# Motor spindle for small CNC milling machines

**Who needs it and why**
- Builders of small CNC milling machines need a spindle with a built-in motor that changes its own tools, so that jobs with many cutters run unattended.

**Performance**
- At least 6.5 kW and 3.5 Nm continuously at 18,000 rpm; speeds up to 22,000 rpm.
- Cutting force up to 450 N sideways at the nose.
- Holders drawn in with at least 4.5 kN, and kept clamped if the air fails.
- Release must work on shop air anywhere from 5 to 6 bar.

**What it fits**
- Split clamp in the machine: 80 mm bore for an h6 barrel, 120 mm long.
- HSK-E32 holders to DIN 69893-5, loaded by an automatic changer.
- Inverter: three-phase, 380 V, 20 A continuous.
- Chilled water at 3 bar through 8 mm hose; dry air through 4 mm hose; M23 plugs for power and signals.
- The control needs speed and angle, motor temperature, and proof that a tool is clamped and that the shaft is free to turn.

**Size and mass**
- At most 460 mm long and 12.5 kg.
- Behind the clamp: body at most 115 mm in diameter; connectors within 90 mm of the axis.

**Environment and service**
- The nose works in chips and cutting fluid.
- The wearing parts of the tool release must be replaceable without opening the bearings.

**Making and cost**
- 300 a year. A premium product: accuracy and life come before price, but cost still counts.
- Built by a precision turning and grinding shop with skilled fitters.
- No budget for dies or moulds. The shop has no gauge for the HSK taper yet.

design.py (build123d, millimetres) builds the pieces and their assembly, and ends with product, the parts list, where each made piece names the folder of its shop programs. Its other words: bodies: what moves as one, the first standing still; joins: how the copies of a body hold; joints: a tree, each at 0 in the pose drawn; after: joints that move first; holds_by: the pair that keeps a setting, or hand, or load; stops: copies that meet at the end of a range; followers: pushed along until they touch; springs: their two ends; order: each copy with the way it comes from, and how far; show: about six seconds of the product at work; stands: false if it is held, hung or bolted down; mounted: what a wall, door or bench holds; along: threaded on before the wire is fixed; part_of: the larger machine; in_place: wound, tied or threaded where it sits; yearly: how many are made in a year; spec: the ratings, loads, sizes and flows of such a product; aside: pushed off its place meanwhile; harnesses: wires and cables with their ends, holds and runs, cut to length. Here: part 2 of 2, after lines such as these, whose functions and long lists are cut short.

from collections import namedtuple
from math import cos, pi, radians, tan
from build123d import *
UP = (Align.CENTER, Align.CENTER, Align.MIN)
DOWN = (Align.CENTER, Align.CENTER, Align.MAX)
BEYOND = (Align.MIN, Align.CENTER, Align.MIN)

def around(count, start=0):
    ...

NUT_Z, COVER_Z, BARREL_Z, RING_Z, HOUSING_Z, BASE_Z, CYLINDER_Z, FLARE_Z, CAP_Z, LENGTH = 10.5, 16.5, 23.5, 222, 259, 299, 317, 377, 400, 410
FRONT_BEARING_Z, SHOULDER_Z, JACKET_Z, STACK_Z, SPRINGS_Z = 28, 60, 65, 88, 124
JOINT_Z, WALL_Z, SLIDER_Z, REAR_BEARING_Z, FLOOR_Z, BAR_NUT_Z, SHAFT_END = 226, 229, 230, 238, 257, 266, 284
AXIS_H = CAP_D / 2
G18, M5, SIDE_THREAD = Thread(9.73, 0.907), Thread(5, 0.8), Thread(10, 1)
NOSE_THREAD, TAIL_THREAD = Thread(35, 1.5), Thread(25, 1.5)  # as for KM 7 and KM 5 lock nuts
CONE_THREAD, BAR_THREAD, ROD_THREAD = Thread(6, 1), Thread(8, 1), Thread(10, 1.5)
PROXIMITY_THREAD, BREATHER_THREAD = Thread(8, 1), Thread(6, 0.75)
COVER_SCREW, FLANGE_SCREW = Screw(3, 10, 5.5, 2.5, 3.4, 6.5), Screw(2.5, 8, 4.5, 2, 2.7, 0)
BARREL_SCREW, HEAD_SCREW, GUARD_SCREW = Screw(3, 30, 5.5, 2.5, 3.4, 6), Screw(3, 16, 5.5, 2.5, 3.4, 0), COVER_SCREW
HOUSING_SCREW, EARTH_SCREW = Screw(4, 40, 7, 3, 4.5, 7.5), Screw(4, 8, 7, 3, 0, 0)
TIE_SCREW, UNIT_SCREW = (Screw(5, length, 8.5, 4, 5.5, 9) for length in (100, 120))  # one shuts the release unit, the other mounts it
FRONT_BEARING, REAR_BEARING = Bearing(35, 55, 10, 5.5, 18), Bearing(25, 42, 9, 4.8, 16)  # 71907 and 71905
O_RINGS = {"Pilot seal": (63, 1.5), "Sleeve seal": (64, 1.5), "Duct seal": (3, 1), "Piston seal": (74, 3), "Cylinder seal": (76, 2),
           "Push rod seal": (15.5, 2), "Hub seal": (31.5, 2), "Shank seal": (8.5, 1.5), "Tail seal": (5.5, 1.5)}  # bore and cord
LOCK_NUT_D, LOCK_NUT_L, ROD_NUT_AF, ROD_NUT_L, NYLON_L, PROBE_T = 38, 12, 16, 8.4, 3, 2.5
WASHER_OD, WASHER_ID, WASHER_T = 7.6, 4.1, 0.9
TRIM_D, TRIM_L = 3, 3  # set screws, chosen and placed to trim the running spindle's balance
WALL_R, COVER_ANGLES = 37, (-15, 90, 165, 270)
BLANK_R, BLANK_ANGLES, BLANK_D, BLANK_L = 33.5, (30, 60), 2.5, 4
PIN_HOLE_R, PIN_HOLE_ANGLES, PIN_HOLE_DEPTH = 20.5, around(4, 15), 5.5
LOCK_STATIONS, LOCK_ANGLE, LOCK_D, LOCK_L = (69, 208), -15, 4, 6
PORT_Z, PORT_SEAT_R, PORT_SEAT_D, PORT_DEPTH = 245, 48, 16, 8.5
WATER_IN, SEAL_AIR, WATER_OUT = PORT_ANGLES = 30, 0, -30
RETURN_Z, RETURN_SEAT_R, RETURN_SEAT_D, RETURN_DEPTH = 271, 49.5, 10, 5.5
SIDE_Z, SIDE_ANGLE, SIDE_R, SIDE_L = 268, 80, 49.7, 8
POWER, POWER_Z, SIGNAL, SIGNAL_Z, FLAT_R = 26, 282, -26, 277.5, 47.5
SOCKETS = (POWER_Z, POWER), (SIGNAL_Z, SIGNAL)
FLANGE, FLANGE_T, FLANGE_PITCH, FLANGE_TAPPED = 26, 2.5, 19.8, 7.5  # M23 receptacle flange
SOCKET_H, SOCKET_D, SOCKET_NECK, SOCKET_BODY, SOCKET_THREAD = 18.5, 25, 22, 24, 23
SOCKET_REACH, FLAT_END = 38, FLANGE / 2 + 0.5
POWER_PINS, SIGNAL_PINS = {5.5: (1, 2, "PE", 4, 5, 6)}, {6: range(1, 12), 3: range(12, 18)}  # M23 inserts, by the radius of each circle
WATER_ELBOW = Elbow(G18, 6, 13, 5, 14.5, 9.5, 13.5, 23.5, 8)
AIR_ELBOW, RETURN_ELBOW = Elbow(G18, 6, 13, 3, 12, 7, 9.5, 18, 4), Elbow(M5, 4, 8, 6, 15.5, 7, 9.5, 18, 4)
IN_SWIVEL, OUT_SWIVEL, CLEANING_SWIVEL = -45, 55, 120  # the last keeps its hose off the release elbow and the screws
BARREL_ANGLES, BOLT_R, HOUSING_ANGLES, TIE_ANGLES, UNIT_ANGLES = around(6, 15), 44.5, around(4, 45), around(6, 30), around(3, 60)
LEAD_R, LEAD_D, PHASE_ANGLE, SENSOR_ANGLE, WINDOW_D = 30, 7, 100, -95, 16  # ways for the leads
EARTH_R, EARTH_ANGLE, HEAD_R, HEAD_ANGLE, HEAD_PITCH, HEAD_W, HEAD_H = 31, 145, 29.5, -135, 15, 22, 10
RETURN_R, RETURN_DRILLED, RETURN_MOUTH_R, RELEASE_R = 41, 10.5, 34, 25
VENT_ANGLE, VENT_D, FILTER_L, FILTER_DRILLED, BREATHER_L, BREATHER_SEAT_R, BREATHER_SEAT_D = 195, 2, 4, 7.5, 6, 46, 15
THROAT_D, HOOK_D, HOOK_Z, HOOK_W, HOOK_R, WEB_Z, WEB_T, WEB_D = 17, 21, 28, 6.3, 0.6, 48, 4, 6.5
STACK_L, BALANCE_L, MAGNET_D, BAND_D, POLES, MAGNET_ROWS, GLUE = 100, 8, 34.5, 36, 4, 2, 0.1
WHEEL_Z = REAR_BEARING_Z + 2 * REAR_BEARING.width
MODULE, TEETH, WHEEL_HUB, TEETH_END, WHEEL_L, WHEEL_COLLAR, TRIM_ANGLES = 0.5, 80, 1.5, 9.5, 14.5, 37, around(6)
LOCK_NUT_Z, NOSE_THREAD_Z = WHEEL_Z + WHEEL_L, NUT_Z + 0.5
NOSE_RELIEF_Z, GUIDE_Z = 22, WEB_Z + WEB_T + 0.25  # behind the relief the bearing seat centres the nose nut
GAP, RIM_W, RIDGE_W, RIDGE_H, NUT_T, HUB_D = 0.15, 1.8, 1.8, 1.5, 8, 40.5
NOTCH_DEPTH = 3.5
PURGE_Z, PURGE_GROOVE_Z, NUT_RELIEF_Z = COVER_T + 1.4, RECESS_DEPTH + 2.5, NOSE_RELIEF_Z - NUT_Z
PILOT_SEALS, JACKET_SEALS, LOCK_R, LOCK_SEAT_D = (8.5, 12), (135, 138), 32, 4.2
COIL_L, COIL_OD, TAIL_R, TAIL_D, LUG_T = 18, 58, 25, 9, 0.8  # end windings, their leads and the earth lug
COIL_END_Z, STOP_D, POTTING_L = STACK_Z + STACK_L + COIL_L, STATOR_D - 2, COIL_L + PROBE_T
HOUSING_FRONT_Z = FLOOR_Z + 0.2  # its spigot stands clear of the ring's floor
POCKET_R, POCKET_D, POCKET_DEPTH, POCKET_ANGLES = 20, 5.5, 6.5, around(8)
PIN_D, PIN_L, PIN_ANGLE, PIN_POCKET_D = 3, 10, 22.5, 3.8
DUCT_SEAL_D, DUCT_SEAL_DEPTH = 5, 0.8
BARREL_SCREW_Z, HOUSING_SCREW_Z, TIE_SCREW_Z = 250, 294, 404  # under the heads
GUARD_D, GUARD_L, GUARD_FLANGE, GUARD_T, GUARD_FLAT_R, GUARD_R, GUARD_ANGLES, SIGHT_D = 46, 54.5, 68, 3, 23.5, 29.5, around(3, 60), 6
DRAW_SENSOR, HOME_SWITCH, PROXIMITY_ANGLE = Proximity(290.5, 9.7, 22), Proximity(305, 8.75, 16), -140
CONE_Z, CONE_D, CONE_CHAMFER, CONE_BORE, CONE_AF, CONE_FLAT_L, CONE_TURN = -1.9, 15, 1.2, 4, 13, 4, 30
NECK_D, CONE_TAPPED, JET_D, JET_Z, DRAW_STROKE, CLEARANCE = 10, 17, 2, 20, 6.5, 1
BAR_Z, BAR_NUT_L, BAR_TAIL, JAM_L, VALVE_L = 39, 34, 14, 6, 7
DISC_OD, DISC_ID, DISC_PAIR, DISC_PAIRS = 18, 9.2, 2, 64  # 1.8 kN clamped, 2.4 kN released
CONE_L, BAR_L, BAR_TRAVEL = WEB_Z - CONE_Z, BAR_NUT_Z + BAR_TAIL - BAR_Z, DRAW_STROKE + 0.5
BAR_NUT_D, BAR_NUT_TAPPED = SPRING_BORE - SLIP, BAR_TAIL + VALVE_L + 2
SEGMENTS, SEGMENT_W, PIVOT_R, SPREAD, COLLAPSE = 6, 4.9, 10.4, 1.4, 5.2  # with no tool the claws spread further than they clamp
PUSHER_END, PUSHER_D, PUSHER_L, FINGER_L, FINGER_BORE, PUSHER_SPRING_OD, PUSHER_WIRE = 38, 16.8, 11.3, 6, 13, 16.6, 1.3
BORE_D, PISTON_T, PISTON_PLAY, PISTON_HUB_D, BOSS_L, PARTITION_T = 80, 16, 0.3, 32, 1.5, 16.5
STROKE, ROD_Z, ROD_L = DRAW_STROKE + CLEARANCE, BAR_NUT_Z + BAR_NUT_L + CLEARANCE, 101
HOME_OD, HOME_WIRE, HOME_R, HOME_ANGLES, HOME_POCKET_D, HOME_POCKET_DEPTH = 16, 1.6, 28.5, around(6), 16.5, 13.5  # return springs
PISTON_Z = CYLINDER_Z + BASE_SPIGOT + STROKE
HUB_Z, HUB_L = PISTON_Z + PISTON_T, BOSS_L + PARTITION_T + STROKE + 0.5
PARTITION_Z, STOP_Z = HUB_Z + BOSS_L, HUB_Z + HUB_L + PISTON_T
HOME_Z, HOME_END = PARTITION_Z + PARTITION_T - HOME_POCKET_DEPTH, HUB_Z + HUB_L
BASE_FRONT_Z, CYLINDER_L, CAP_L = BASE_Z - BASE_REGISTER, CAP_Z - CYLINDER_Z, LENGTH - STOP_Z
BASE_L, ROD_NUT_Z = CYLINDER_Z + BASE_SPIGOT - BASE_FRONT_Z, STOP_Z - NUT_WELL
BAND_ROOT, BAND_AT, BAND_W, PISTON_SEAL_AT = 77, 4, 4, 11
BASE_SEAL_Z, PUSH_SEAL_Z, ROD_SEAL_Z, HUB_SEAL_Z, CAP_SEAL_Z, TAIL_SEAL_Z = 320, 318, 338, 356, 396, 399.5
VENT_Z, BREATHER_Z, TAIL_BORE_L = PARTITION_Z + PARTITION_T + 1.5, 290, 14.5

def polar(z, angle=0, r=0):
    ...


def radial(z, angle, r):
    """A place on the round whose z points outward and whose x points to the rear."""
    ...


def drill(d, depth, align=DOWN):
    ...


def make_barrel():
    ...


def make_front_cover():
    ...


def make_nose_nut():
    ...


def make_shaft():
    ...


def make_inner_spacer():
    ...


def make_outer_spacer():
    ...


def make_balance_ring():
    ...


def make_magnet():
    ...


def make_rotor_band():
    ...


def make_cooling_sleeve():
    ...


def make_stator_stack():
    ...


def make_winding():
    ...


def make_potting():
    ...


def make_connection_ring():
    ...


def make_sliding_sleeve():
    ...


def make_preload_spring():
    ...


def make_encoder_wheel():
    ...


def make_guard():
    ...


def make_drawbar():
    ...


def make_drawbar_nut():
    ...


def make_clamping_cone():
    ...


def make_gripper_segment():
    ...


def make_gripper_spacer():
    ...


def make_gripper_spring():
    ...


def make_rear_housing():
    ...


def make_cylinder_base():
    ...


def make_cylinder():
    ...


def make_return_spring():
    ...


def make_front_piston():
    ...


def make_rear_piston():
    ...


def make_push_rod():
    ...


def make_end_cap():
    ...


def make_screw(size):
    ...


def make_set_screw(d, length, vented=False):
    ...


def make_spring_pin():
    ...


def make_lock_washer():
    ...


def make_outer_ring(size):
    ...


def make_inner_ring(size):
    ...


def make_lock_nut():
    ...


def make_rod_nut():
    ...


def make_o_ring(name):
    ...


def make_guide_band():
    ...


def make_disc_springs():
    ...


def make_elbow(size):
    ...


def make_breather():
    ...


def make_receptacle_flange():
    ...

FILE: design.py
def make_receptacle(pins, pin_d):
    mitre, flat = Plane((0, 0, SOCKET_H), z_dir=(1, 0, 1)), SOCKET_D - 1.2
    with BuildPart() as neck:
        with Locations((0, 0, FLANGE_T)):
            Cone(SOCKET_NECK / 2, SOCKET_D / 2, SOCKET_H + SOCKET_D / 2 - FLANGE_T, align=UP)
        split(bisect_by=mitre, keep=Keep.BOTTOM)
    with BuildPart() as body:
        with BuildSketch(Plane.YZ.offset(SOCKET_BODY)):
            with Locations((0, SOCKET_H)):
                Circle(SOCKET_D / 2)
                with PolarLocations(flat / 2, 2, 65, 100):  # the roof's two facets
                    Rectangle(2, SOCKET_D, align=(Align.MIN, Align.CENTER), mode=Mode.SUBTRACT)
        extrude(amount=-SOCKET_BODY - SOCKET_D)
        split(bisect_by=mitre)
        add(neck.part)
        drill(WINDOW_D, SOCKET_H / 2, UP)
        with Locations(Location((SOCKET_REACH, 0, SOCKET_H), (0, 90, 0))):
            Cylinder(SOCKET_THREAD / 2 - 0.7, SOCKET_REACH - SOCKET_BODY, align=DOWN)
            Cylinder(SOCKET_THREAD / 2, SOCKET_REACH - SOCKET_BODY - 1.5, align=DOWN)  # M23 x 1
            drill(SOCKET_THREAD - 3, 12)
            for r, names in pins.items():
                with Locations((0, 0, -3)), PolarLocations(r, len(names)):
                    Cylinder(pin_d / 2, 9, align=DOWN)
    return body.part


def make_encoder_head():
    with BuildPart() as head:
        with Locations((MODULE * (TEETH + 2) / 2 + 0.2 - HEAD_R, 0, 0)):
            Box(12.5, HEAD_W, HEAD_H, align=BEYOND)
        fillet(head.edges().filter_by(Axis.Z), 2)
        with GridLocations(0, HEAD_PITCH, 1, 2):
            drill(HEAD_SCREW.hole, HEAD_H, UP)
    return head.part


def make_temperature_sensor():
    with BuildPart() as sensor:
        Box(4, 12, PROBE_T, align=UP)
    return sensor.part


def make_proximity_sensor(size):
    with BuildPart() as sensor:
        Cylinder(PROXIMITY_THREAD.d / 2, size.length, align=UP)
        chamfer(sensor.edges().filter_by(GeomType.CIRCLE), 0.6)
    return sensor.part


SPINDLE = Plane((0, 0, AXIS_H), x_dir=(0, 0, 1), z_dir=(1, 0, 0)).location
FLIP = Rot(180, 0, 0)


def at(z, angle=0, r=0):
    return SPINDLE * polar(z, angle, r)


def on(z, angle, r):
    return SPINDLE * radial(z, angle, r)


if __name__ == "__main__":
    front_outer, front_inner = make_outer_ring(FRONT_BEARING), make_inner_ring(FRONT_BEARING)
    rear_outer, rear_inner = make_outer_ring(REAR_BEARING), make_inner_ring(REAR_BEARING)
    front_pair = at(FRONT_BEARING_Z + FRONT_BEARING.width) * FLIP, at(SHOULDER_Z) * FLIP
    rear_pair = at(REAR_BEARING_Z), at(REAR_BEARING_Z + REAR_BEARING.width)
    spread = Pos(THROAT_D / 2, 0, HOOK_Z) * Rot(0, -SPREAD, 0) * Pos(-THROAT_D / 2, 0, -HOOK_Z)
    pistons, corners = (PISTON_Z, HUB_Z + HUB_L), GridLocations(FLANGE_PITCH, FLANGE_PITCH, 2, 2).locations
    assembly = Compound(children=[
        at(BARREL_Z) * make_barrel(),  # Barrel-1
        at(JACKET_Z) * make_cooling_sleeve(),  # Cooling sleeve-1
        *[at(JACKET_Z + z) * make_o_ring("Pilot seal") for z in PILOT_SEALS],  # Pilot seal
        *[at(JACKET_Z + z) * make_o_ring("Sleeve seal") for z in JACKET_SEALS],  # Sleeve seal
        *[on(z, LOCK_ANGLE, LOCK_R + LOCK_L) * make_set_screw(LOCK_D, LOCK_L) for z in LOCK_STATIONS],  # Sleeve screw
        at(STACK_Z) * make_stator_stack(),  # Stator stack-1
        at(STACK_Z) * make_winding(),  # Winding-1
        at(STACK_Z) * make_potting(),  # Potting-1
        at(COIL_END_Z, SENSOR_ANGLE, TAIL_R) * make_temperature_sensor(),  # Temperature sensor-1
        at(0) * make_shaft(),  # Shaft-1
        *[at(z) * make_balance_ring() for z in (STACK_Z - BALANCE_L, STACK_Z + STACK_L)],  # Balance ring
        *[at(STACK_Z + row * STACK_L / MAGNET_ROWS, a) * make_magnet() for a in around(POLES) for row in range(MAGNET_ROWS)],  # Magnet
        at(STACK_Z) * make_rotor_band(),  # Rotor band-1
        *[at(0, a) * spread * make_gripper_segment() for a in around(SEGMENTS)],  # Gripper segment
        at(PUSHER_END - PUSHER_L) * make_gripper_spacer(),  # Gripper spacer-1
        at(PUSHER_END) * make_gripper_spring(),  # Gripper spring-1
        at(CONE_Z, CONE_TURN) * make_clamping_cone(),  # Clamping cone-1
        at(BAR_Z - JAM_L) * FLIP * make_set_screw(CONE_THREAD.d, JAM_L, vented=True),  # Cone lock screw-1
        at(BAR_Z) * make_drawbar(),  # Drawbar-1
        at(SPRINGS_Z) * make_disc_springs(),  # Disc spring stack-1
        at(BAR_NUT_Z) * make_drawbar_nut(),  # Drawbar nut-1
        at(BAR_NUT_Z + BAR_TAIL + 0.5) * FLIP * make_set_screw(BAR_THREAD.d, VALVE_L, vented=True),  # Check valve-1
        *[place * front_outer for place in front_pair],  # Front bearing outer ring
        *[place * front_inner for place in front_pair],  # Front bearing inner ring
        at(FRONT_BEARING_Z + FRONT_BEARING.width) * make_inner_spacer(),  # Inner spacer-1
        at(FRONT_BEARING_Z + FRONT_BEARING.width) * make_outer_spacer(),  # Outer spacer-1
        at(COVER_Z) * make_front_cover(),  # Front cover-1
        *[at(COVER_Z + NOTCH_DEPTH, a, WALL_R) * FLIP * make_screw(COVER_SCREW) for a in COVER_ANGLES],  # Cover screw
        *[at(COVER_Z + 0.5, a, BLANK_R) * FLIP * make_set_screw(BLANK_D, BLANK_L) for a in BLANK_ANGLES],  # Blanking screw
        at(NUT_Z) * make_nose_nut(),  # Nose nut-1
        at(RING_Z) * make_connection_ring(),  # Connection ring-1
        *[at(JOINT_Z + DUCT_SEAL_DEPTH / 2, a, WALL_R) * make_o_ring("Duct seal") for a in PORT_ANGLES],  # Duct seal
        at(BASE_Z - DUCT_SEAL_DEPTH / 2, 0, RETURN_R) * make_o_ring("Duct seal"),  # Duct seal-4
        *[at(BARREL_SCREW_Z, a, WALL_R) * make_screw(BARREL_SCREW) for a in BARREL_ANGLES],  # Barrel screw
        at(JOINT_Z - 1, PIN_ANGLE, POCKET_R) * make_spring_pin(),  # Spring pin-1
        *[at(WALL_Z, a, POCKET_R) * make_preload_spring() for a in POCKET_ANGLES],  # Preload spring
        at(SLIDER_Z) * make_sliding_sleeve(),  # Sliding sleeve-1
        *[place * rear_outer for place in rear_pair],  # Rear bearing outer ring
        *[place * rear_inner for place in rear_pair],  # Rear bearing inner ring
        at(WHEEL_Z) * make_encoder_wheel(),  # Encoder wheel-1
        at(LOCK_NUT_Z) * make_lock_nut(),  # Lock nut-1
        at(NUT_Z + 0.5, PIN_HOLE_ANGLES[2], PIN_HOLE_R) * FLIP * make_set_screw(TRIM_D, TRIM_L),  # Trim screw-1
        on(SIDE_Z, TRIM_ANGLES[3], WHEEL_COLLAR / 2 - 0.5) * make_set_screw(TRIM_D, TRIM_L),  # Trim screw-2
        at(FLOOR_Z, HEAD_ANGLE, HEAD_R) * make_encoder_head(),  # Encoder head-1
        *[at(FLOOR_Z + HEAD_H, HEAD_ANGLE, HEAD_R) * Pos(0, side * HEAD_PITCH / 2) * make_screw(HEAD_SCREW) for side in (-1, 1)],  # Encoder screw
        at(FLOOR_Z + LUG_T, EARTH_ANGLE, EARTH_R) * make_lock_washer(),  # Lock washer-1
        at(FLOOR_Z + LUG_T + WASHER_T, EARTH_ANGLE, EARTH_R) * make_screw(EARTH_SCREW),  # Earth screw-1
        at(FLOOR_Z) * make_guard(),  # Guard-1
        *[at(FLOOR_Z + GUARD_T, a, GUARD_R) * make_screw(GUARD_SCREW) for a in GUARD_ANGLES],  # Guard screw
        on(DRAW_SENSOR.z, PROXIMITY_ANGLE, DRAW_SENSOR.face) * make_proximity_sensor(DRAW_SENSOR),  # Drawbar sensor-1
        on(HOME_SWITCH.z, PROXIMITY_ANGLE, HOME_SWITCH.face) * make_proximity_sensor(HOME_SWITCH),  # Piston sensor-1
        at(HOUSING_FRONT_Z) * make_rear_housing(),  # Rear housing-1
        on(SIDE_Z, SIDE_ANGLE, SIDE_R) * make_set_screw(SIDE_THREAD.d, SIDE_L),  # Side plug-1
        on(BREATHER_Z, VENT_ANGLE, BREATHER_SEAT_R) * make_breather(),  # Breather-1
        on(POWER_Z, POWER, FLAT_R) * make_receptacle_flange(),  # Power flange-1
        on(SIGNAL_Z, SIGNAL, FLAT_R) * make_receptacle_flange(),  # Signal flange-1
        *[on(z, a, FLAT_R + FLANGE_T) * corner * make_screw(FLANGE_SCREW) for z, a in SOCKETS for corner in corners],  # Flange screw
        on(POWER_Z, POWER, FLAT_R) * make_receptacle(POWER_PINS, 2),  # Power receptacle-1
        on(SIGNAL_Z, SIGNAL, FLAT_R) * make_receptacle(SIGNAL_PINS, 1),  # Signal receptacle-1
        on(PORT_Z, WATER_IN, PORT_SEAT_R) * Rot(0, 0, IN_SWIVEL) * make_elbow(WATER_ELBOW),  # Water elbow-1
        on(PORT_Z, WATER_OUT, PORT_SEAT_R) * Rot(0, 0, OUT_SWIVEL) * make_elbow(WATER_ELBOW),  # Water elbow-2
        on(PORT_Z, SEAL_AIR, PORT_SEAT_R) * make_elbow(AIR_ELBOW),  # Purge air elbow-1
        on(RETURN_Z, 0, RETURN_SEAT_R) * make_elbow(RETURN_ELBOW),  # Return air elbow-1
        at(BASE_FRONT_Z) * make_cylinder_base(),  # Cylinder base-1
        *[at(HOUSING_SCREW_Z, a, BOLT_R) * make_screw(HOUSING_SCREW) for a in HOUSING_ANGLES],  # Housing screw
        at(CYLINDER_Z) * make_cylinder(),  # Cylinder-1
        on(VENT_Z, VENT_ANGLE, SIDE_R) * make_set_screw(M5.d, FILTER_L, vented=True),  # Vent filter-1
        *[at(HOME_Z, a, HOME_R) * make_return_spring() for a in HOME_ANGLES],  # Return spring
        at(ROD_Z) * make_push_rod(),  # Push rod-1
        at(PISTON_Z) * make_front_piston(),  # Front piston-1
        at(HUB_Z) * make_rear_piston(),  # Rear piston-1
        at(ROD_NUT_Z) * make_rod_nut(),  # Rod nut-1
        *[at(z + PISTON_SEAL_AT) * make_o_ring("Piston seal") for z in pistons],  # Piston seal
        *[at(z + BAND_AT - BAND_W / 2) * make_guide_band() for z in pistons],  # Guide band
        *[at(z) * make_o_ring("Cylinder seal") for z in (BASE_SEAL_Z, CAP_SEAL_Z)],  # Cylinder seal
        at(PUSH_SEAL_Z) * make_o_ring("Push rod seal"),  # Push rod seal-1
        at(HUB_SEAL_Z) * make_o_ring("Hub seal"),  # Hub seal-1
        at(ROD_SEAL_Z) * make_o_ring("Shank seal"),  # Shank seal-1
        at(TAIL_SEAL_Z) * make_o_ring("Tail seal"),  # Tail seal-1
        at(STOP_Z) * make_end_cap(),  # End cap-1
        *[at(TIE_SCREW_Z, a, BOLT_R) * make_screw(TIE_SCREW) for a in TIE_ANGLES],  # Tie screw
        *[at(TIE_SCREW_Z, a, BOLT_R) * make_screw(UNIT_SCREW) for a in UNIT_ANGLES],  # Unit screw
        at(LENGTH, 0, RELEASE_R) * make_elbow(AIR_ELBOW),  # Purge air elbow-2
        at(LENGTH, CLEANING_SWIVEL) * make_elbow(RETURN_ELBOW),  # Return air elbow-2
    ])

FRONT, REAR = [-1, 0, 0], [1, 0, 0]


def point(z, angle=0, r=0):
    return [round(v, 3) for v in at(z, angle, r).position]


def outward(angle, length=1):
    return [round(v, 4) for v in at(0, angle, length).position - at(0).position]


def copies(name, count):
    return [f"{name}-{k + 1}" for k in range(count)]


def put(names, way, travel):
    return {"put": [names] if isinstance(names, str) else names, "from": way, "travel": travel}


def made(material, finish, *names, **more):
    return {name: {"folder": name.lower().replace(" ", "_"), "material": material, "finish": finish, **more} for name in names}


def bought(what, material, finish, grams, **more):
    return {"bought": what, "material": material, "finish": finish, "grams": grams, **more}


def thread(size, start, end, male=True):
    return {"male": male, "d": size.d, "pitch": size.pitch, "from": [0, 0, start], "to": [0, 0, end]}


def leads(copy, z, angle, r, pitch):
    return {"on": copy, "by": "lead", "at": point(z, angle, r), "out": REAR, "row": outward(angle + 90), "pitch": pitch}


def sensor_leads(copy, size):
    return {**leads(copy, size.z, PROXIMITY_ANGLE, size.face + size.length, 1), "out": outward(PROXIMITY_ANGLE), "row": REAR}


def contacts(copy, z, angle, pins):
    """Solder cups under a receptacle."""
    places = {str(name): (on(z, angle, FLAT_R) * polar(0, a, r)).position for r, names in pins.items() for name, a in zip(names, around(len(names)))}
    return {"on": copy, "by": "solder", "at": point(z, angle, FLAT_R), "out": outward(angle, -1), "pins": places}


def tie(z, angle, bundle):
    return {"tie": "Guard-1", "at": point(z, angle, (GUARD_D + bundle) / 2), "along": REAR}


def sealant(angle):
    return {"by": "glue", "on": "Connection ring-1", "at": point(FLOOR_Z - 4, angle, LEAD_R), "along": REAR}


def fit_receptacle(use, angle, screws):
    aside = {f"{use} receptacle-1": outward(angle, 30)}
    return put([f"{use} flange-1", f"{use} receptacle-1"], outward(angle), 10), {**put(screws, outward(angle), 15), "aside": aside}


def bearing(end, number):
    return [f"{end} bearing outer ring-{number}", f"{end} bearing inner ring-{number}"]


CLAWS = list(zip(copies("claw", SEGMENTS), copies("Gripper segment", SEGMENTS), around(SEGMENTS)))
MAGNETS = copies("Magnet", POLES * MAGNET_ROWS)
AMPS = 17
PHASES = ("U", "brown", 1), ("V", "black", 2), ("W", "grey", 6)  # net, colour and pin of the receptacle
SIGNALS = {
    "head": [("+5V", "red", 10), ("0V", "blue", 7), ("A+", "white", 1), ("A-", "brown", 2), ("B+", "pink", 11), ("B-", "black", 12), ("N+", "grey", 3), ("N-", "yellow", 13)],
    "probe": [("T+", "violet", 8), ("T-", "orange", 9)],
    "drawbar": [("DRAWBAR+24V", "brown", 4), ("DRAWBAR_0V", "blue", 5), ("DRAWBAR", "black", 6)],
    "piston": [("PISTON+24V", "brown", 14), ("PISTON_0V", "blue", 15), ("PISTON_HOME", "black", 16)],
}
RECEPTACLES = {"Power": "6 pins, 630 V 28 A", "Signal": "17 pins, 125 V 7 A"}

product = {
    "name": "Milling motor spindle 80 mm, HSK-E32",
    "yearly": 300,
    "part_of": "CNC milling machine",
    "stands": False,
    "mounted": ["Barrel-1"],
    "pieces": {
        **made("stainless steel 17-4PH", "stainless steel", "Barrel", "Connection ring"),  # from stock that is bought aged
        **made("stainless steel 17-4PH", "stainless steel", "Nose nut", threads=[thread(NOSE_THREAD, 0, NUT_RELIEF_Z, False)]),
        **made("aluminium 7075-T6", "#d9a326 anodised", "Front cover"),
        **made("aluminium 6061-T6", "anodised aluminium", "Rear housing", "Cylinder base", "Cylinder", "End cap", "Front piston", "Rear piston", "Guard"),
        **made("stainless steel 316", "stainless steel", "Cooling sleeve", "Balance ring"),
        **made("case-hardening steel 16MnCr5", "ground steel", "Shaft", threads=[thread(NOSE_THREAD, NOSE_THREAD_Z, NOSE_RELIEF_Z),
                                                                               thread(TAIL_THREAD, LOCK_NUT_Z, SHAFT_END)]),
        **made("case-hardening steel 16MnCr5", "ground steel", "Clamping cone", threads=[thread(CONE_THREAD, CONE_L - CONE_TAPPED, CONE_L, False)]),
        **made("case-hardening steel 16MnCr5", "ground steel", "Drawbar nut", threads=[thread(BAR_THREAD, 0, BAR_NUT_TAPPED, False)]),
        **made("alloy steel 42CrMo4", "ground steel", "Drawbar", threads=[thread(CONE_THREAD, 0, BAR_TAIL), thread(BAR_THREAD, BAR_L - BAR_TAIL, BAR_L)]),
        **made("stainless steel 420", "ground steel", "Push rod"),
        **made("tool steel S7", "ground steel", "Gripper segment"),  # like the clamping cone, carbon coated as the last step
        **made("bearing steel 100Cr6", "ground steel", "Inner spacer", "Outer spacer", "Sliding sleeve"),
        **made("alloy steel 42CrMo4", "steel", "Encoder wheel", "Gripper spacer"),
        **made("spring steel", "steel", "Preload spring", "Gripper spring", "Return spring"),
        **made("electrical steel NO20", "steel", "Stator stack"),
        **made("copper winding", "copper", "Winding"),
        **made("cast epoxy", "black plastic", "Potting"),
        **made("magnet NdFeB", "nickel", "Magnet"),  # N42UH, for 180 C, magnetised on the built rotor, north and south out in turn
        **made("filament-wound GRP", "black plastic", "Rotor band"),
        **{f"{end} bearing {ring} ring": bought(f"angular contact bearing {size}, 15 deg, P4, ceramic balls, greased, non-contact seals 2RZ, "
                                                "of a matched tandem pair DT", "bearing steel 100Cr6", "ground steel", grams)
           for end, size, grams in (("Front", "71907, 35 x 55 x 10", 35), ("Rear", "71905, 25 x 42 x 9", 20)) for ring in ("outer", "inner")},
        **{name: {"bought": f"ISO4762 M{size.d}x{size.length}", "finish": "zinc steel"} for name, size in (
            ("Cover screw", COVER_SCREW), ("Barrel screw", BARREL_SCREW), ("Encoder screw", HEAD_SCREW), ("Earth screw", EARTH_SCREW),
            ("Flange screw", FLANGE_SCREW), ("Housing screw", HOUSING_SCREW), ("Tie screw", TIE_SCREW), ("Unit screw", UNIT_SCREW), ("Guard screw", GUARD_SCREW))},
        **{name: {"bought": f"ORING {bore}x{cord}", "material": "rubber FKM"} for name, (bore, cord) in O_RINGS.items()},
        "Sleeve screw": {"bought": f"ISO4026 M{LOCK_D}x{LOCK_L}"},
        "Blanking screw": {"bought": f"ISO4026 M{BLANK_D}x{BLANK_L}"},
        "Trim screw": {"bought": f"ISO4026 M{TRIM_D}x{TRIM_L}"},
        "Rod nut": {"bought": "ISO7040 M10"},
        "Spring pin": bought("slotted spring pin ISO 8752 3 x 10, heavy duty, 6.32 kN", "spring steel", "oiled spring steel", 0.3, flexible=True),
        "Lock washer": bought("spring lock washer M4, DIN 127 B, 4.1 x 7.6 x 0.9", "spring steel", "zinc steel", 0.2),
        "Cone lock screw": bought("hollow lock screw M6 x 6", "alloy steel 42CrMo4", "blackened steel", 1, threads=[thread(CONE_THREAD, 0, -JAM_L)]),
        "Side plug": bought("taper screw plug DIN906 M10x1, steel, hexagon socket 5", "mild steel S235", "zinc steel", 4, threads=[thread(SIDE_THREAD, 0, -SIDE_L)]),
        "Breather": bought("screw-in membrane vent M6 x 0.75, IP67", "stainless steel 316", "stainless steel", 3, threads=[thread(BREATHER_THREAD, 0, -BREATHER_L)]),
        "Vent filter": bought("flush vent plug M5 with sintered filter", "brass", "nickel", 0.5, threads=[thread(M5, 0, -FILTER_L)]),
        "Check valve": bought("screw-in check valve M8 x 1, opens at 0.5 bar, 16 bar", "stainless steel 303", "stainless steel", 2, threads=[thread(BAR_THREAD, 0, -VALVE_L)]),
        "Lock nut": bought("precision lock nut M25 x 1.5, 38 x 12, radial screws", "alloy steel 42CrMo4", "blackened steel", 57,
                           threads=[thread(TAIL_THREAD, 0, LOCK_NUT_L, False)]),
        "Disc spring stack": bought(f"disc spring stack, {DISC_PAIRS} nested pairs of DIN 2093 A 18 x 9.2 x 1, bores ground, 2500 N", "spring steel 51CrV4", "blackened steel", 190),
        "Guide band": bought("piston guide band, slit, 80 x 77 x 4", "PTFE", "brown plastic", 3, flexible=True),
        "Water elbow": bought("push-in elbow G1/8, 8 mm tube, all metal, 16 bar", "brass", "nickel", 22, threads=[thread(G18, 0, -WATER_ELBOW.length)]),
        "Purge air elbow": bought("push-in elbow G1/8, 4 mm tube, all metal, 16 bar", "brass", "nickel", 14, threads=[thread(G18, 0, -AIR_ELBOW.length)]),
        "Return air elbow": bought("push-in elbow M5, 4 mm tube, all metal, 16 bar", "brass", "nickel", 10, threads=[thread(M5, 0, -RETURN_ELBOW.length)]),
        **{f"{use} {part}": bought(f"M23 angled receptacle, rotatable, with sealed square flange, {rating}", "zinc", "nickel", grams)
           for use, rating in RECEPTACLES.items() for part, grams in (("flange", 20), ("receptacle", 80))},
        "Encoder head": bought("gear tooth encoder head, module 0.5, sine and cosine, 5 V 0.2 W, with leads", "zinc", "black plastic", 15),
        "Temperature sensor": bought("winding temperature sensor Pt1000 in a polyimide sleeve, reinforced insulation to IEC 61800-5-1, with leads", "polyimide", "white plastic", 0.3),
        **{name: bought(f"{what}, flush, M8 x 1 x {size.length}, 24 V 0.3 W, with leads", "stainless steel 303", "stainless steel", 5,
                        threads=[thread(PROXIMITY_THREAD, 0, size.length)])
           for name, what, size in (("Drawbar sensor", "inductive distance sensor, analogue, 0 to 2 mm", DRAW_SENSOR),
                                    ("Piston sensor", "inductive proximity sensor, PNP normally closed, 1.5 mm", HOME_SWITCH))},
    },
    "bodies": {
        "housing": ["Barrel-1"],
        "shaft": ["Shaft-1", "Nose nut-1", "Inner spacer-1", "Rotor band-1", "Encoder wheel-1", "Lock nut-1", "Gripper spring-1", "Disc spring stack-1",
                  *MAGNETS, *copies("Balance ring", 2), *copies("Trim screw", 2), *copies("Front bearing inner ring", 2), *copies("Rear bearing inner ring", 2)],
        "drawbar": ["Drawbar-1", "Drawbar nut-1", "Clamping cone-1", "Cone lock screw-1", "Check valve-1"],
        "spacer": ["Gripper spacer-1"],
        "pistons": ["Push rod-1", "Front piston-1", "Rear piston-1", "Rod nut-1", "Shank seal-1", "Tail seal-1", *copies("Piston seal", 2), *copies("Guide band", 2)],
        **{claw: [segment] for claw, segment, _ in CLAWS},
    },
    "joins": [
        ["Stator stack-1", "Cooling sleeve-1", "glue"], ["Winding-1", "Stator stack-1", "glue"], ["Temperature sensor-1", "Winding-1", "glue"],
        *[[magnet, other, "glue"] for magnet in MAGNETS for other in ("Shaft-1", "Rotor band-1")],  # the tight band is pressed on wet with epoxy
        # These rings are warmed and shrunk on
        *[[ring, "Shaft-1", "press"] for name in ("Balance ring", "Front bearing inner ring", "Rear bearing inner ring") for ring in copies(name, 2)],
        ["Spring pin-1", "Connection ring-1", "press"], ["Potting-1", "Winding-1", "glue"], ["Potting-1", "Cooling sleeve-1", "glue"],
        # Thread locking compound
        ["Nose nut-1", "Shaft-1", "glue"], ["Drawbar nut-1", "Drawbar-1", "glue"], ["Check valve-1", "Drawbar nut-1", "glue"],
        ["Trim screw-1", "Nose nut-1", "glue"], ["Trim screw-2", "Encoder wheel-1", "glue"], ["Vent filter-1", "Cylinder-1", "glue"],
        ["Drawbar sensor-1", "Guard-1", "glue"], ["Piston sensor-1", "Guard-1", "glue"],
        *[[screw, "Barrel-1", "glue"] for screw in copies("Sleeve screw", 2)], *[[screw, "Front cover-1", "glue"] for screw in copies("Blanking screw", 2)],
    ],
    "joints": [
        {"name": "spindle", "type": "hinge", "on": "housing", "moves": "shaft", "at": point(SHOULDER_Z), "axis": REAR},
        {"name": "release", "type": "slide", "on": "housing", "moves": "pistons", "at": point(PISTON_Z), "axis": FRONT, "range": [0, STROKE], "holds_by": "load"},
        {"name": "draw", "type": "slide", "on": "shaft", "moves": "drawbar", "at": point(SPRINGS_Z), "axis": FRONT, "range": [0, BAR_TRAVEL]},
        *[{"name": claw, "type": "hinge", "on": "shaft", "moves": claw, "at": point(HOOK_Z, a, PIVOT_R), "axis": outward(a + 90), "range": [0, COLLAPSE]}
          for claw, _, a in CLAWS],
        {"name": "wedge", "type": "slide", "on": "shaft", "moves": "spacer", "at": point(PUSHER_END), "axis": FRONT, "range": [0, 0.5]},
    ],
    "stops": [
        {"joint": "release", "at": 0, "between": ["Rear piston-1", "End cap-1"]},
        {"joint": "release", "at": STROKE, "between": ["Front piston-1", "Cylinder base-1"]},
        {"joint": "draw", "at": 0, "between": ["Clamping cone-1", "Shaft-1"]},
    ],
    "followers": [
        {"joint": "draw", "between": ["Drawbar nut-1", "Push rod-1"], "toward": -1},
        *[{"joint": claw, "between": [segment, "Clamping cone-1"], "toward": 1} for claw, segment, _ in CLAWS],
        {"joint": "wedge", "between": ["Gripper spacer-1", "Gripper segment-1"], "toward": 1},
    ],
    "springs": [
        {"copy": "Disc spring stack-1", "from": ["shaft", point(SPRINGS_Z)], "to": ["drawbar", point(BAR_NUT_Z)]},
        {"copy": "Gripper spring-1", "from": ["spacer", point(PUSHER_END)], "to": ["shaft", point(WEB_Z)]},
        *[{"copy": spring, "from": ["housing", point(HOME_Z, a, HOME_R)], "to": ["pistons", point(HOME_END, a, HOME_R)]}
          for spring, a in zip(copies("Return spring", 6), HOME_ANGLES)],
    ],
    "order": [
        {"group": "stator", "steps": [{"put": ["Stator stack-1"]}, {"put": ["Winding-1"], "in_place": "wound"}, put("Temperature sensor-1", REAR, 10),
                                      put("Cooling sleeve-1", FRONT, 150), {"put": ["Potting-1"], "in_place": "poured"},
                                      put(copies("Pilot seal", 2), FRONT, 20), put(copies("Sleeve seal", 2), REAR, 20)]},
        {"group": "bar", "steps": [{"put": ["Drawbar nut-1"]}, put("Check valve-1", FRONT, 25), put("Drawbar-1", FRONT, 20), put("Disc spring stack-1", FRONT, 240)]},
        {"group": "cone", "steps": [{"put": ["Clamping cone-1"]}, put("Cone lock screw-1", REAR, 20)]},
        {"group": "rotor", "steps": [
            {"put": ["Shaft-1"]}, put("Balance ring-1", REAR, 210),
            *[put(magnet, outward((k // MAGNET_ROWS + 0.5) * 360 / POLES), 20) for k, magnet in enumerate(MAGNETS)],
            put("Rotor band-1", REAR, 200), put("Balance ring-2", REAR, 100), put("Gripper spring-1", FRONT, 50), put("Gripper spacer-1", FRONT, 50),
            *[{"put": [segment], "path": [outward(a, -2.2), [-40, 0, 0]], "aside": {"Gripper spacer-1": [2, 0, 0]}} for _, segment, a in CLAWS],
            put("@bar", REAR, 250), put("@cone", FRONT, 55),  # a press holds the springs down while the cone is set and locked
            put(bearing("Front", 2), FRONT, 70), put("Inner spacer-1", FRONT, 60), put("Outer spacer-1", FRONT, 60), put(bearing("Front", 1), FRONT, 50)]},
        {"group": "ring", "steps": [{"put": ["Connection ring-1"]}, put("Spring pin-1", FRONT, 15), put(copies("Duct seal", 3), FRONT, 10)]},
        {"group": "slider", "steps": [{"put": ["Sliding sleeve-1"]}, put(copies("Preload spring", 8), FRONT, 10)]},
        {"group": "guard", "steps": [{"put": ["Guard-1"]}, put(["Drawbar sensor-1", "Piston sensor-1"], outward(PROXIMITY_ANGLE), 20)]},
        {"group": "base", "steps": [{"put": ["Cylinder base-1"]}, put(["Cylinder seal-1", "Push rod seal-1"], REAR, 20)]},
        {"group": "front piston", "steps": [{"put": ["Push rod-1"]}, put("Shank seal-1", REAR, 70), put("Front piston-1", REAR, 80),
                                            put(["Piston seal-1", "Guide band-1"], REAR, 80)]},
        {"group": "rear piston", "steps": [{"put": ["Rear piston-1"]}, put(["Piston seal-2", "Guide band-2"], REAR, 20)]},
        {"group": "cylinder", "steps": [{"put": ["Cylinder-1"]}, put("Hub seal-1", REAR, 50), put("Vent filter-1", outward(VENT_ANGLE), 10)]},
        {"group": "cap", "steps": [{"put": ["End cap-1"]}, put("Cylinder seal-2", FRONT, 15)]},
        {"group": "release unit", "steps": [  # built and leak-tested on the bench
            {"put": ["@cylinder"]}, put("@front piston", FRONT, 90), put(copies("Return spring", 6), REAR, 55), put("@rear piston", REAR, 60),
            put("Rod nut-1", REAR, 30), put("Tail seal-1", REAR, 10), put("@base", FRONT, 30), put("@cap", REAR, 20), put(copies("Tie screw", 6), REAR, 110)]},
        {"put": ["Barrel-1"]}, put("@stator", REAR, 170), put(copies("Sleeve screw", 2), outward(LOCK_ANGLE), 10), put("@rotor", FRONT, 290),
        put("Front cover-1", FRONT, 35), put(copies("Cover screw", 4) + copies("Blanking screw", 2), FRONT, 20), put("Nose nut-1", FRONT, 35),
        put("@ring", REAR, 80), put(copies("Barrel screw", 6), REAR, 45), put("@slider", REAR, 70),
        put(bearing("Rear", 1), REAR, 65), put(bearing("Rear", 2), REAR, 55), put("Encoder wheel-1", REAR, 45), put("Lock nut-1", REAR, 35),
        put("Trim screw-1", FRONT, 20), put("Trim screw-2", outward(TRIM_ANGLES[3]), 10),
        put(["Encoder head-1", "Lock washer-1"], REAR, 45), put(copies("Encoder screw", 2) + ["Earth screw-1"], REAR, 25),
        put("@guard", REAR, 50), put(copies("Guard screw", 3), REAR, 65), put("Rear housing-1", REAR, 60), put(copies("Housing screw", 4), REAR, 50),
        *fit_receptacle("Power", POWER, copies("Flange screw", 8)[:4]), *fit_receptacle("Signal", SIGNAL, copies("Flange screw", 8)[4:]),
        put("Duct seal-4", REAR, 5), put("@release unit", REAR, 20), put(copies("Unit screw", 3), REAR, 130),
        put("Side plug-1", outward(SIDE_ANGLE), 12), put("Breather-1", outward(VENT_ANGLE), 12),
        put("Water elbow-1", outward(WATER_IN), 12), put("Water elbow-2", outward(WATER_OUT), 12),
        put(["Purge air elbow-1", "Return air elbow-1"], outward(SEAL_AIR), 30),
        put(["Purge air elbow-2", "Return air elbow-2"], REAR, 12),  # release and taper cleaning air
    ],
    "harnesses": [  # the stator's leads are threaded through as the ring goes on, and all are soldered before the receptacles are seated
        {"name": "Power", "after": "Guard screw-1",
         "ends": {"coil": leads("Winding-1", COIL_END_Z, PHASE_ANGLE, TAIL_R, 2.8),
                  "lug": {"on": "Earth screw-1", "by": "ring M4", "at": point(FLOOR_Z, EARTH_ANGLE, EARTH_R), "out": outward(EARTH_ANGLE - 105), "row": REAR},
                  "power": contacts("Power flange-1", POWER_Z, POWER, POWER_PINS)},
         "holds": {"ring": sealant(PHASE_ANGLE), "tie": tie(277, PHASE_ANGLE, 7)},
         "runs": [["coil", 48, "ring", 25, "tie", 98, point(300, 95, 27), point(303, 50, 27), "power"], ["lug", 27, "tie"]],
         "wires": [*[[net, f"coil.{k + 1}", f"power.{pin}", f"2.5 mm2 {colour} PTFE 600 V", AMPS] for k, (net, colour, pin) in enumerate(PHASES)],
                   ["PE", "lug.1", "power.PE", "2.5 mm2 green-yellow PTFE"]]},
        {"name": "Signal", "after": "Guard screw-1",
         "ends": {"head": leads("Encoder head-1", FLOOR_Z + HEAD_H, HEAD_ANGLE, HEAD_R, 1),
                  "probe": leads("Temperature sensor-1", COIL_END_Z + PROBE_T, SENSOR_ANGLE, TAIL_R, 1.2),
                  "drawbar": sensor_leads("Drawbar sensor-1", DRAW_SENSOR), "piston": sensor_leads("Piston sensor-1", HOME_SWITCH),
                  "signal": contacts("Signal flange-1", SIGNAL_Z, SIGNAL, SIGNAL_PINS)},
         "holds": {"ring": sealant(SENSOR_ANGLE), "tie": tie(282, -112, 4), "rear tie": tie(298, -105, 3),
                   "fork": {"at": point(290, -75, 29), "along": outward(15)}},
         "runs": [{"via": ["probe", 47, "ring", 32, "tie"], "cover": "twisted"}, {"via": ["head", 21, "tie", 22, "fork", 75, point(302, -50, 28), point(297, -25, 28), "signal"], "cover": "twisted"},
                  ["drawbar", 45, "fork"], ["piston", 24, "rear tie", 19, "fork"]],
         "wires": [[net, f"{end}.{k + 1}", f"signal.{pin}", f"AWG26 {colour} PTFE 600 V", 0.05]
                   for end, wires in SIGNALS.items() for k, (net, colour, pin) in enumerate(wires)]},
    ],
    "spec": {
        "size": [LENGTH + RETURN_ELBOW.height + RETURN_ELBOW.socket / 2 - CONE_Z, None, None], "grams": 11200, "volts": 380, "watts": 7500,
        "mates": [["Shaft-1", "HSK-E32 spindle", point(0), FRONT], ["End cap-1", "G1/8 port", point(LENGTH, 0, RELEASE_R), REAR],
                  *[["Connection ring-1", "G1/8 port", point(PORT_Z, a, PORT_SEAT_R), outward(a)] for a in PORT_ANGLES],
                  ["Water elbow-1", "push-in 8"], ["Return air elbow-1", "push-in 4"]],
        "work": [{"drive": "release", "by": "fluid", "out": "draw", "travel": DRAW_STROKE, "newtons": 2650, "rated": 5500}],
        # 17 A give 4 N m without end; 9.9 N m is the short-duty peak, at 44 A for some seconds
        "loads": [{"joint": "spindle", "newton_metres": 9.9}, {"on": "Shaft-1", "newtons": 500, "way": [0, 0, -1], "at": point(0)}, {"in": "Cylinder-1", "bar": 6}],
        "flows": [
            {"of": "water", "bar": 3, "in": point(PORT_Z, WATER_IN, PORT_SEAT_R + 5), "out": point(PORT_Z, WATER_OUT, PORT_SEAT_R + 5)},
            {"of": "air", "bar": 1.5, "in": point(PORT_Z, SEAL_AIR, PORT_SEAT_R + 5), "out": point(COVER_Z + PURGE_GROOVE_Z, 0, HUB_D / 2 + 1)},
            {"of": "air", "bar": 6, "in": point(LENGTH + 5, 0, RELEASE_R), "out": point(HUB_Z + BOSS_L / 2, 0, RELEASE_R)},
            {"of": "air", "bar": 6, "in": point(RETURN_Z, 0, RETURN_SEAT_R + 5), "out": point(PISTON_Z - 3, 0, RELEASE_R)},
            {"of": "air", "bar": 6, "in": point(LENGTH + 5), "out": point(0), "open": {"release": STROKE}},
        ],
    },
    "show": [{"move": {"release": STROKE}, "seconds": 1.5}, {"move": {"release": 0}, "seconds": 1.5},
             {"move": {"spindle": 1440}, "seconds": 3, "steady": True}],
}
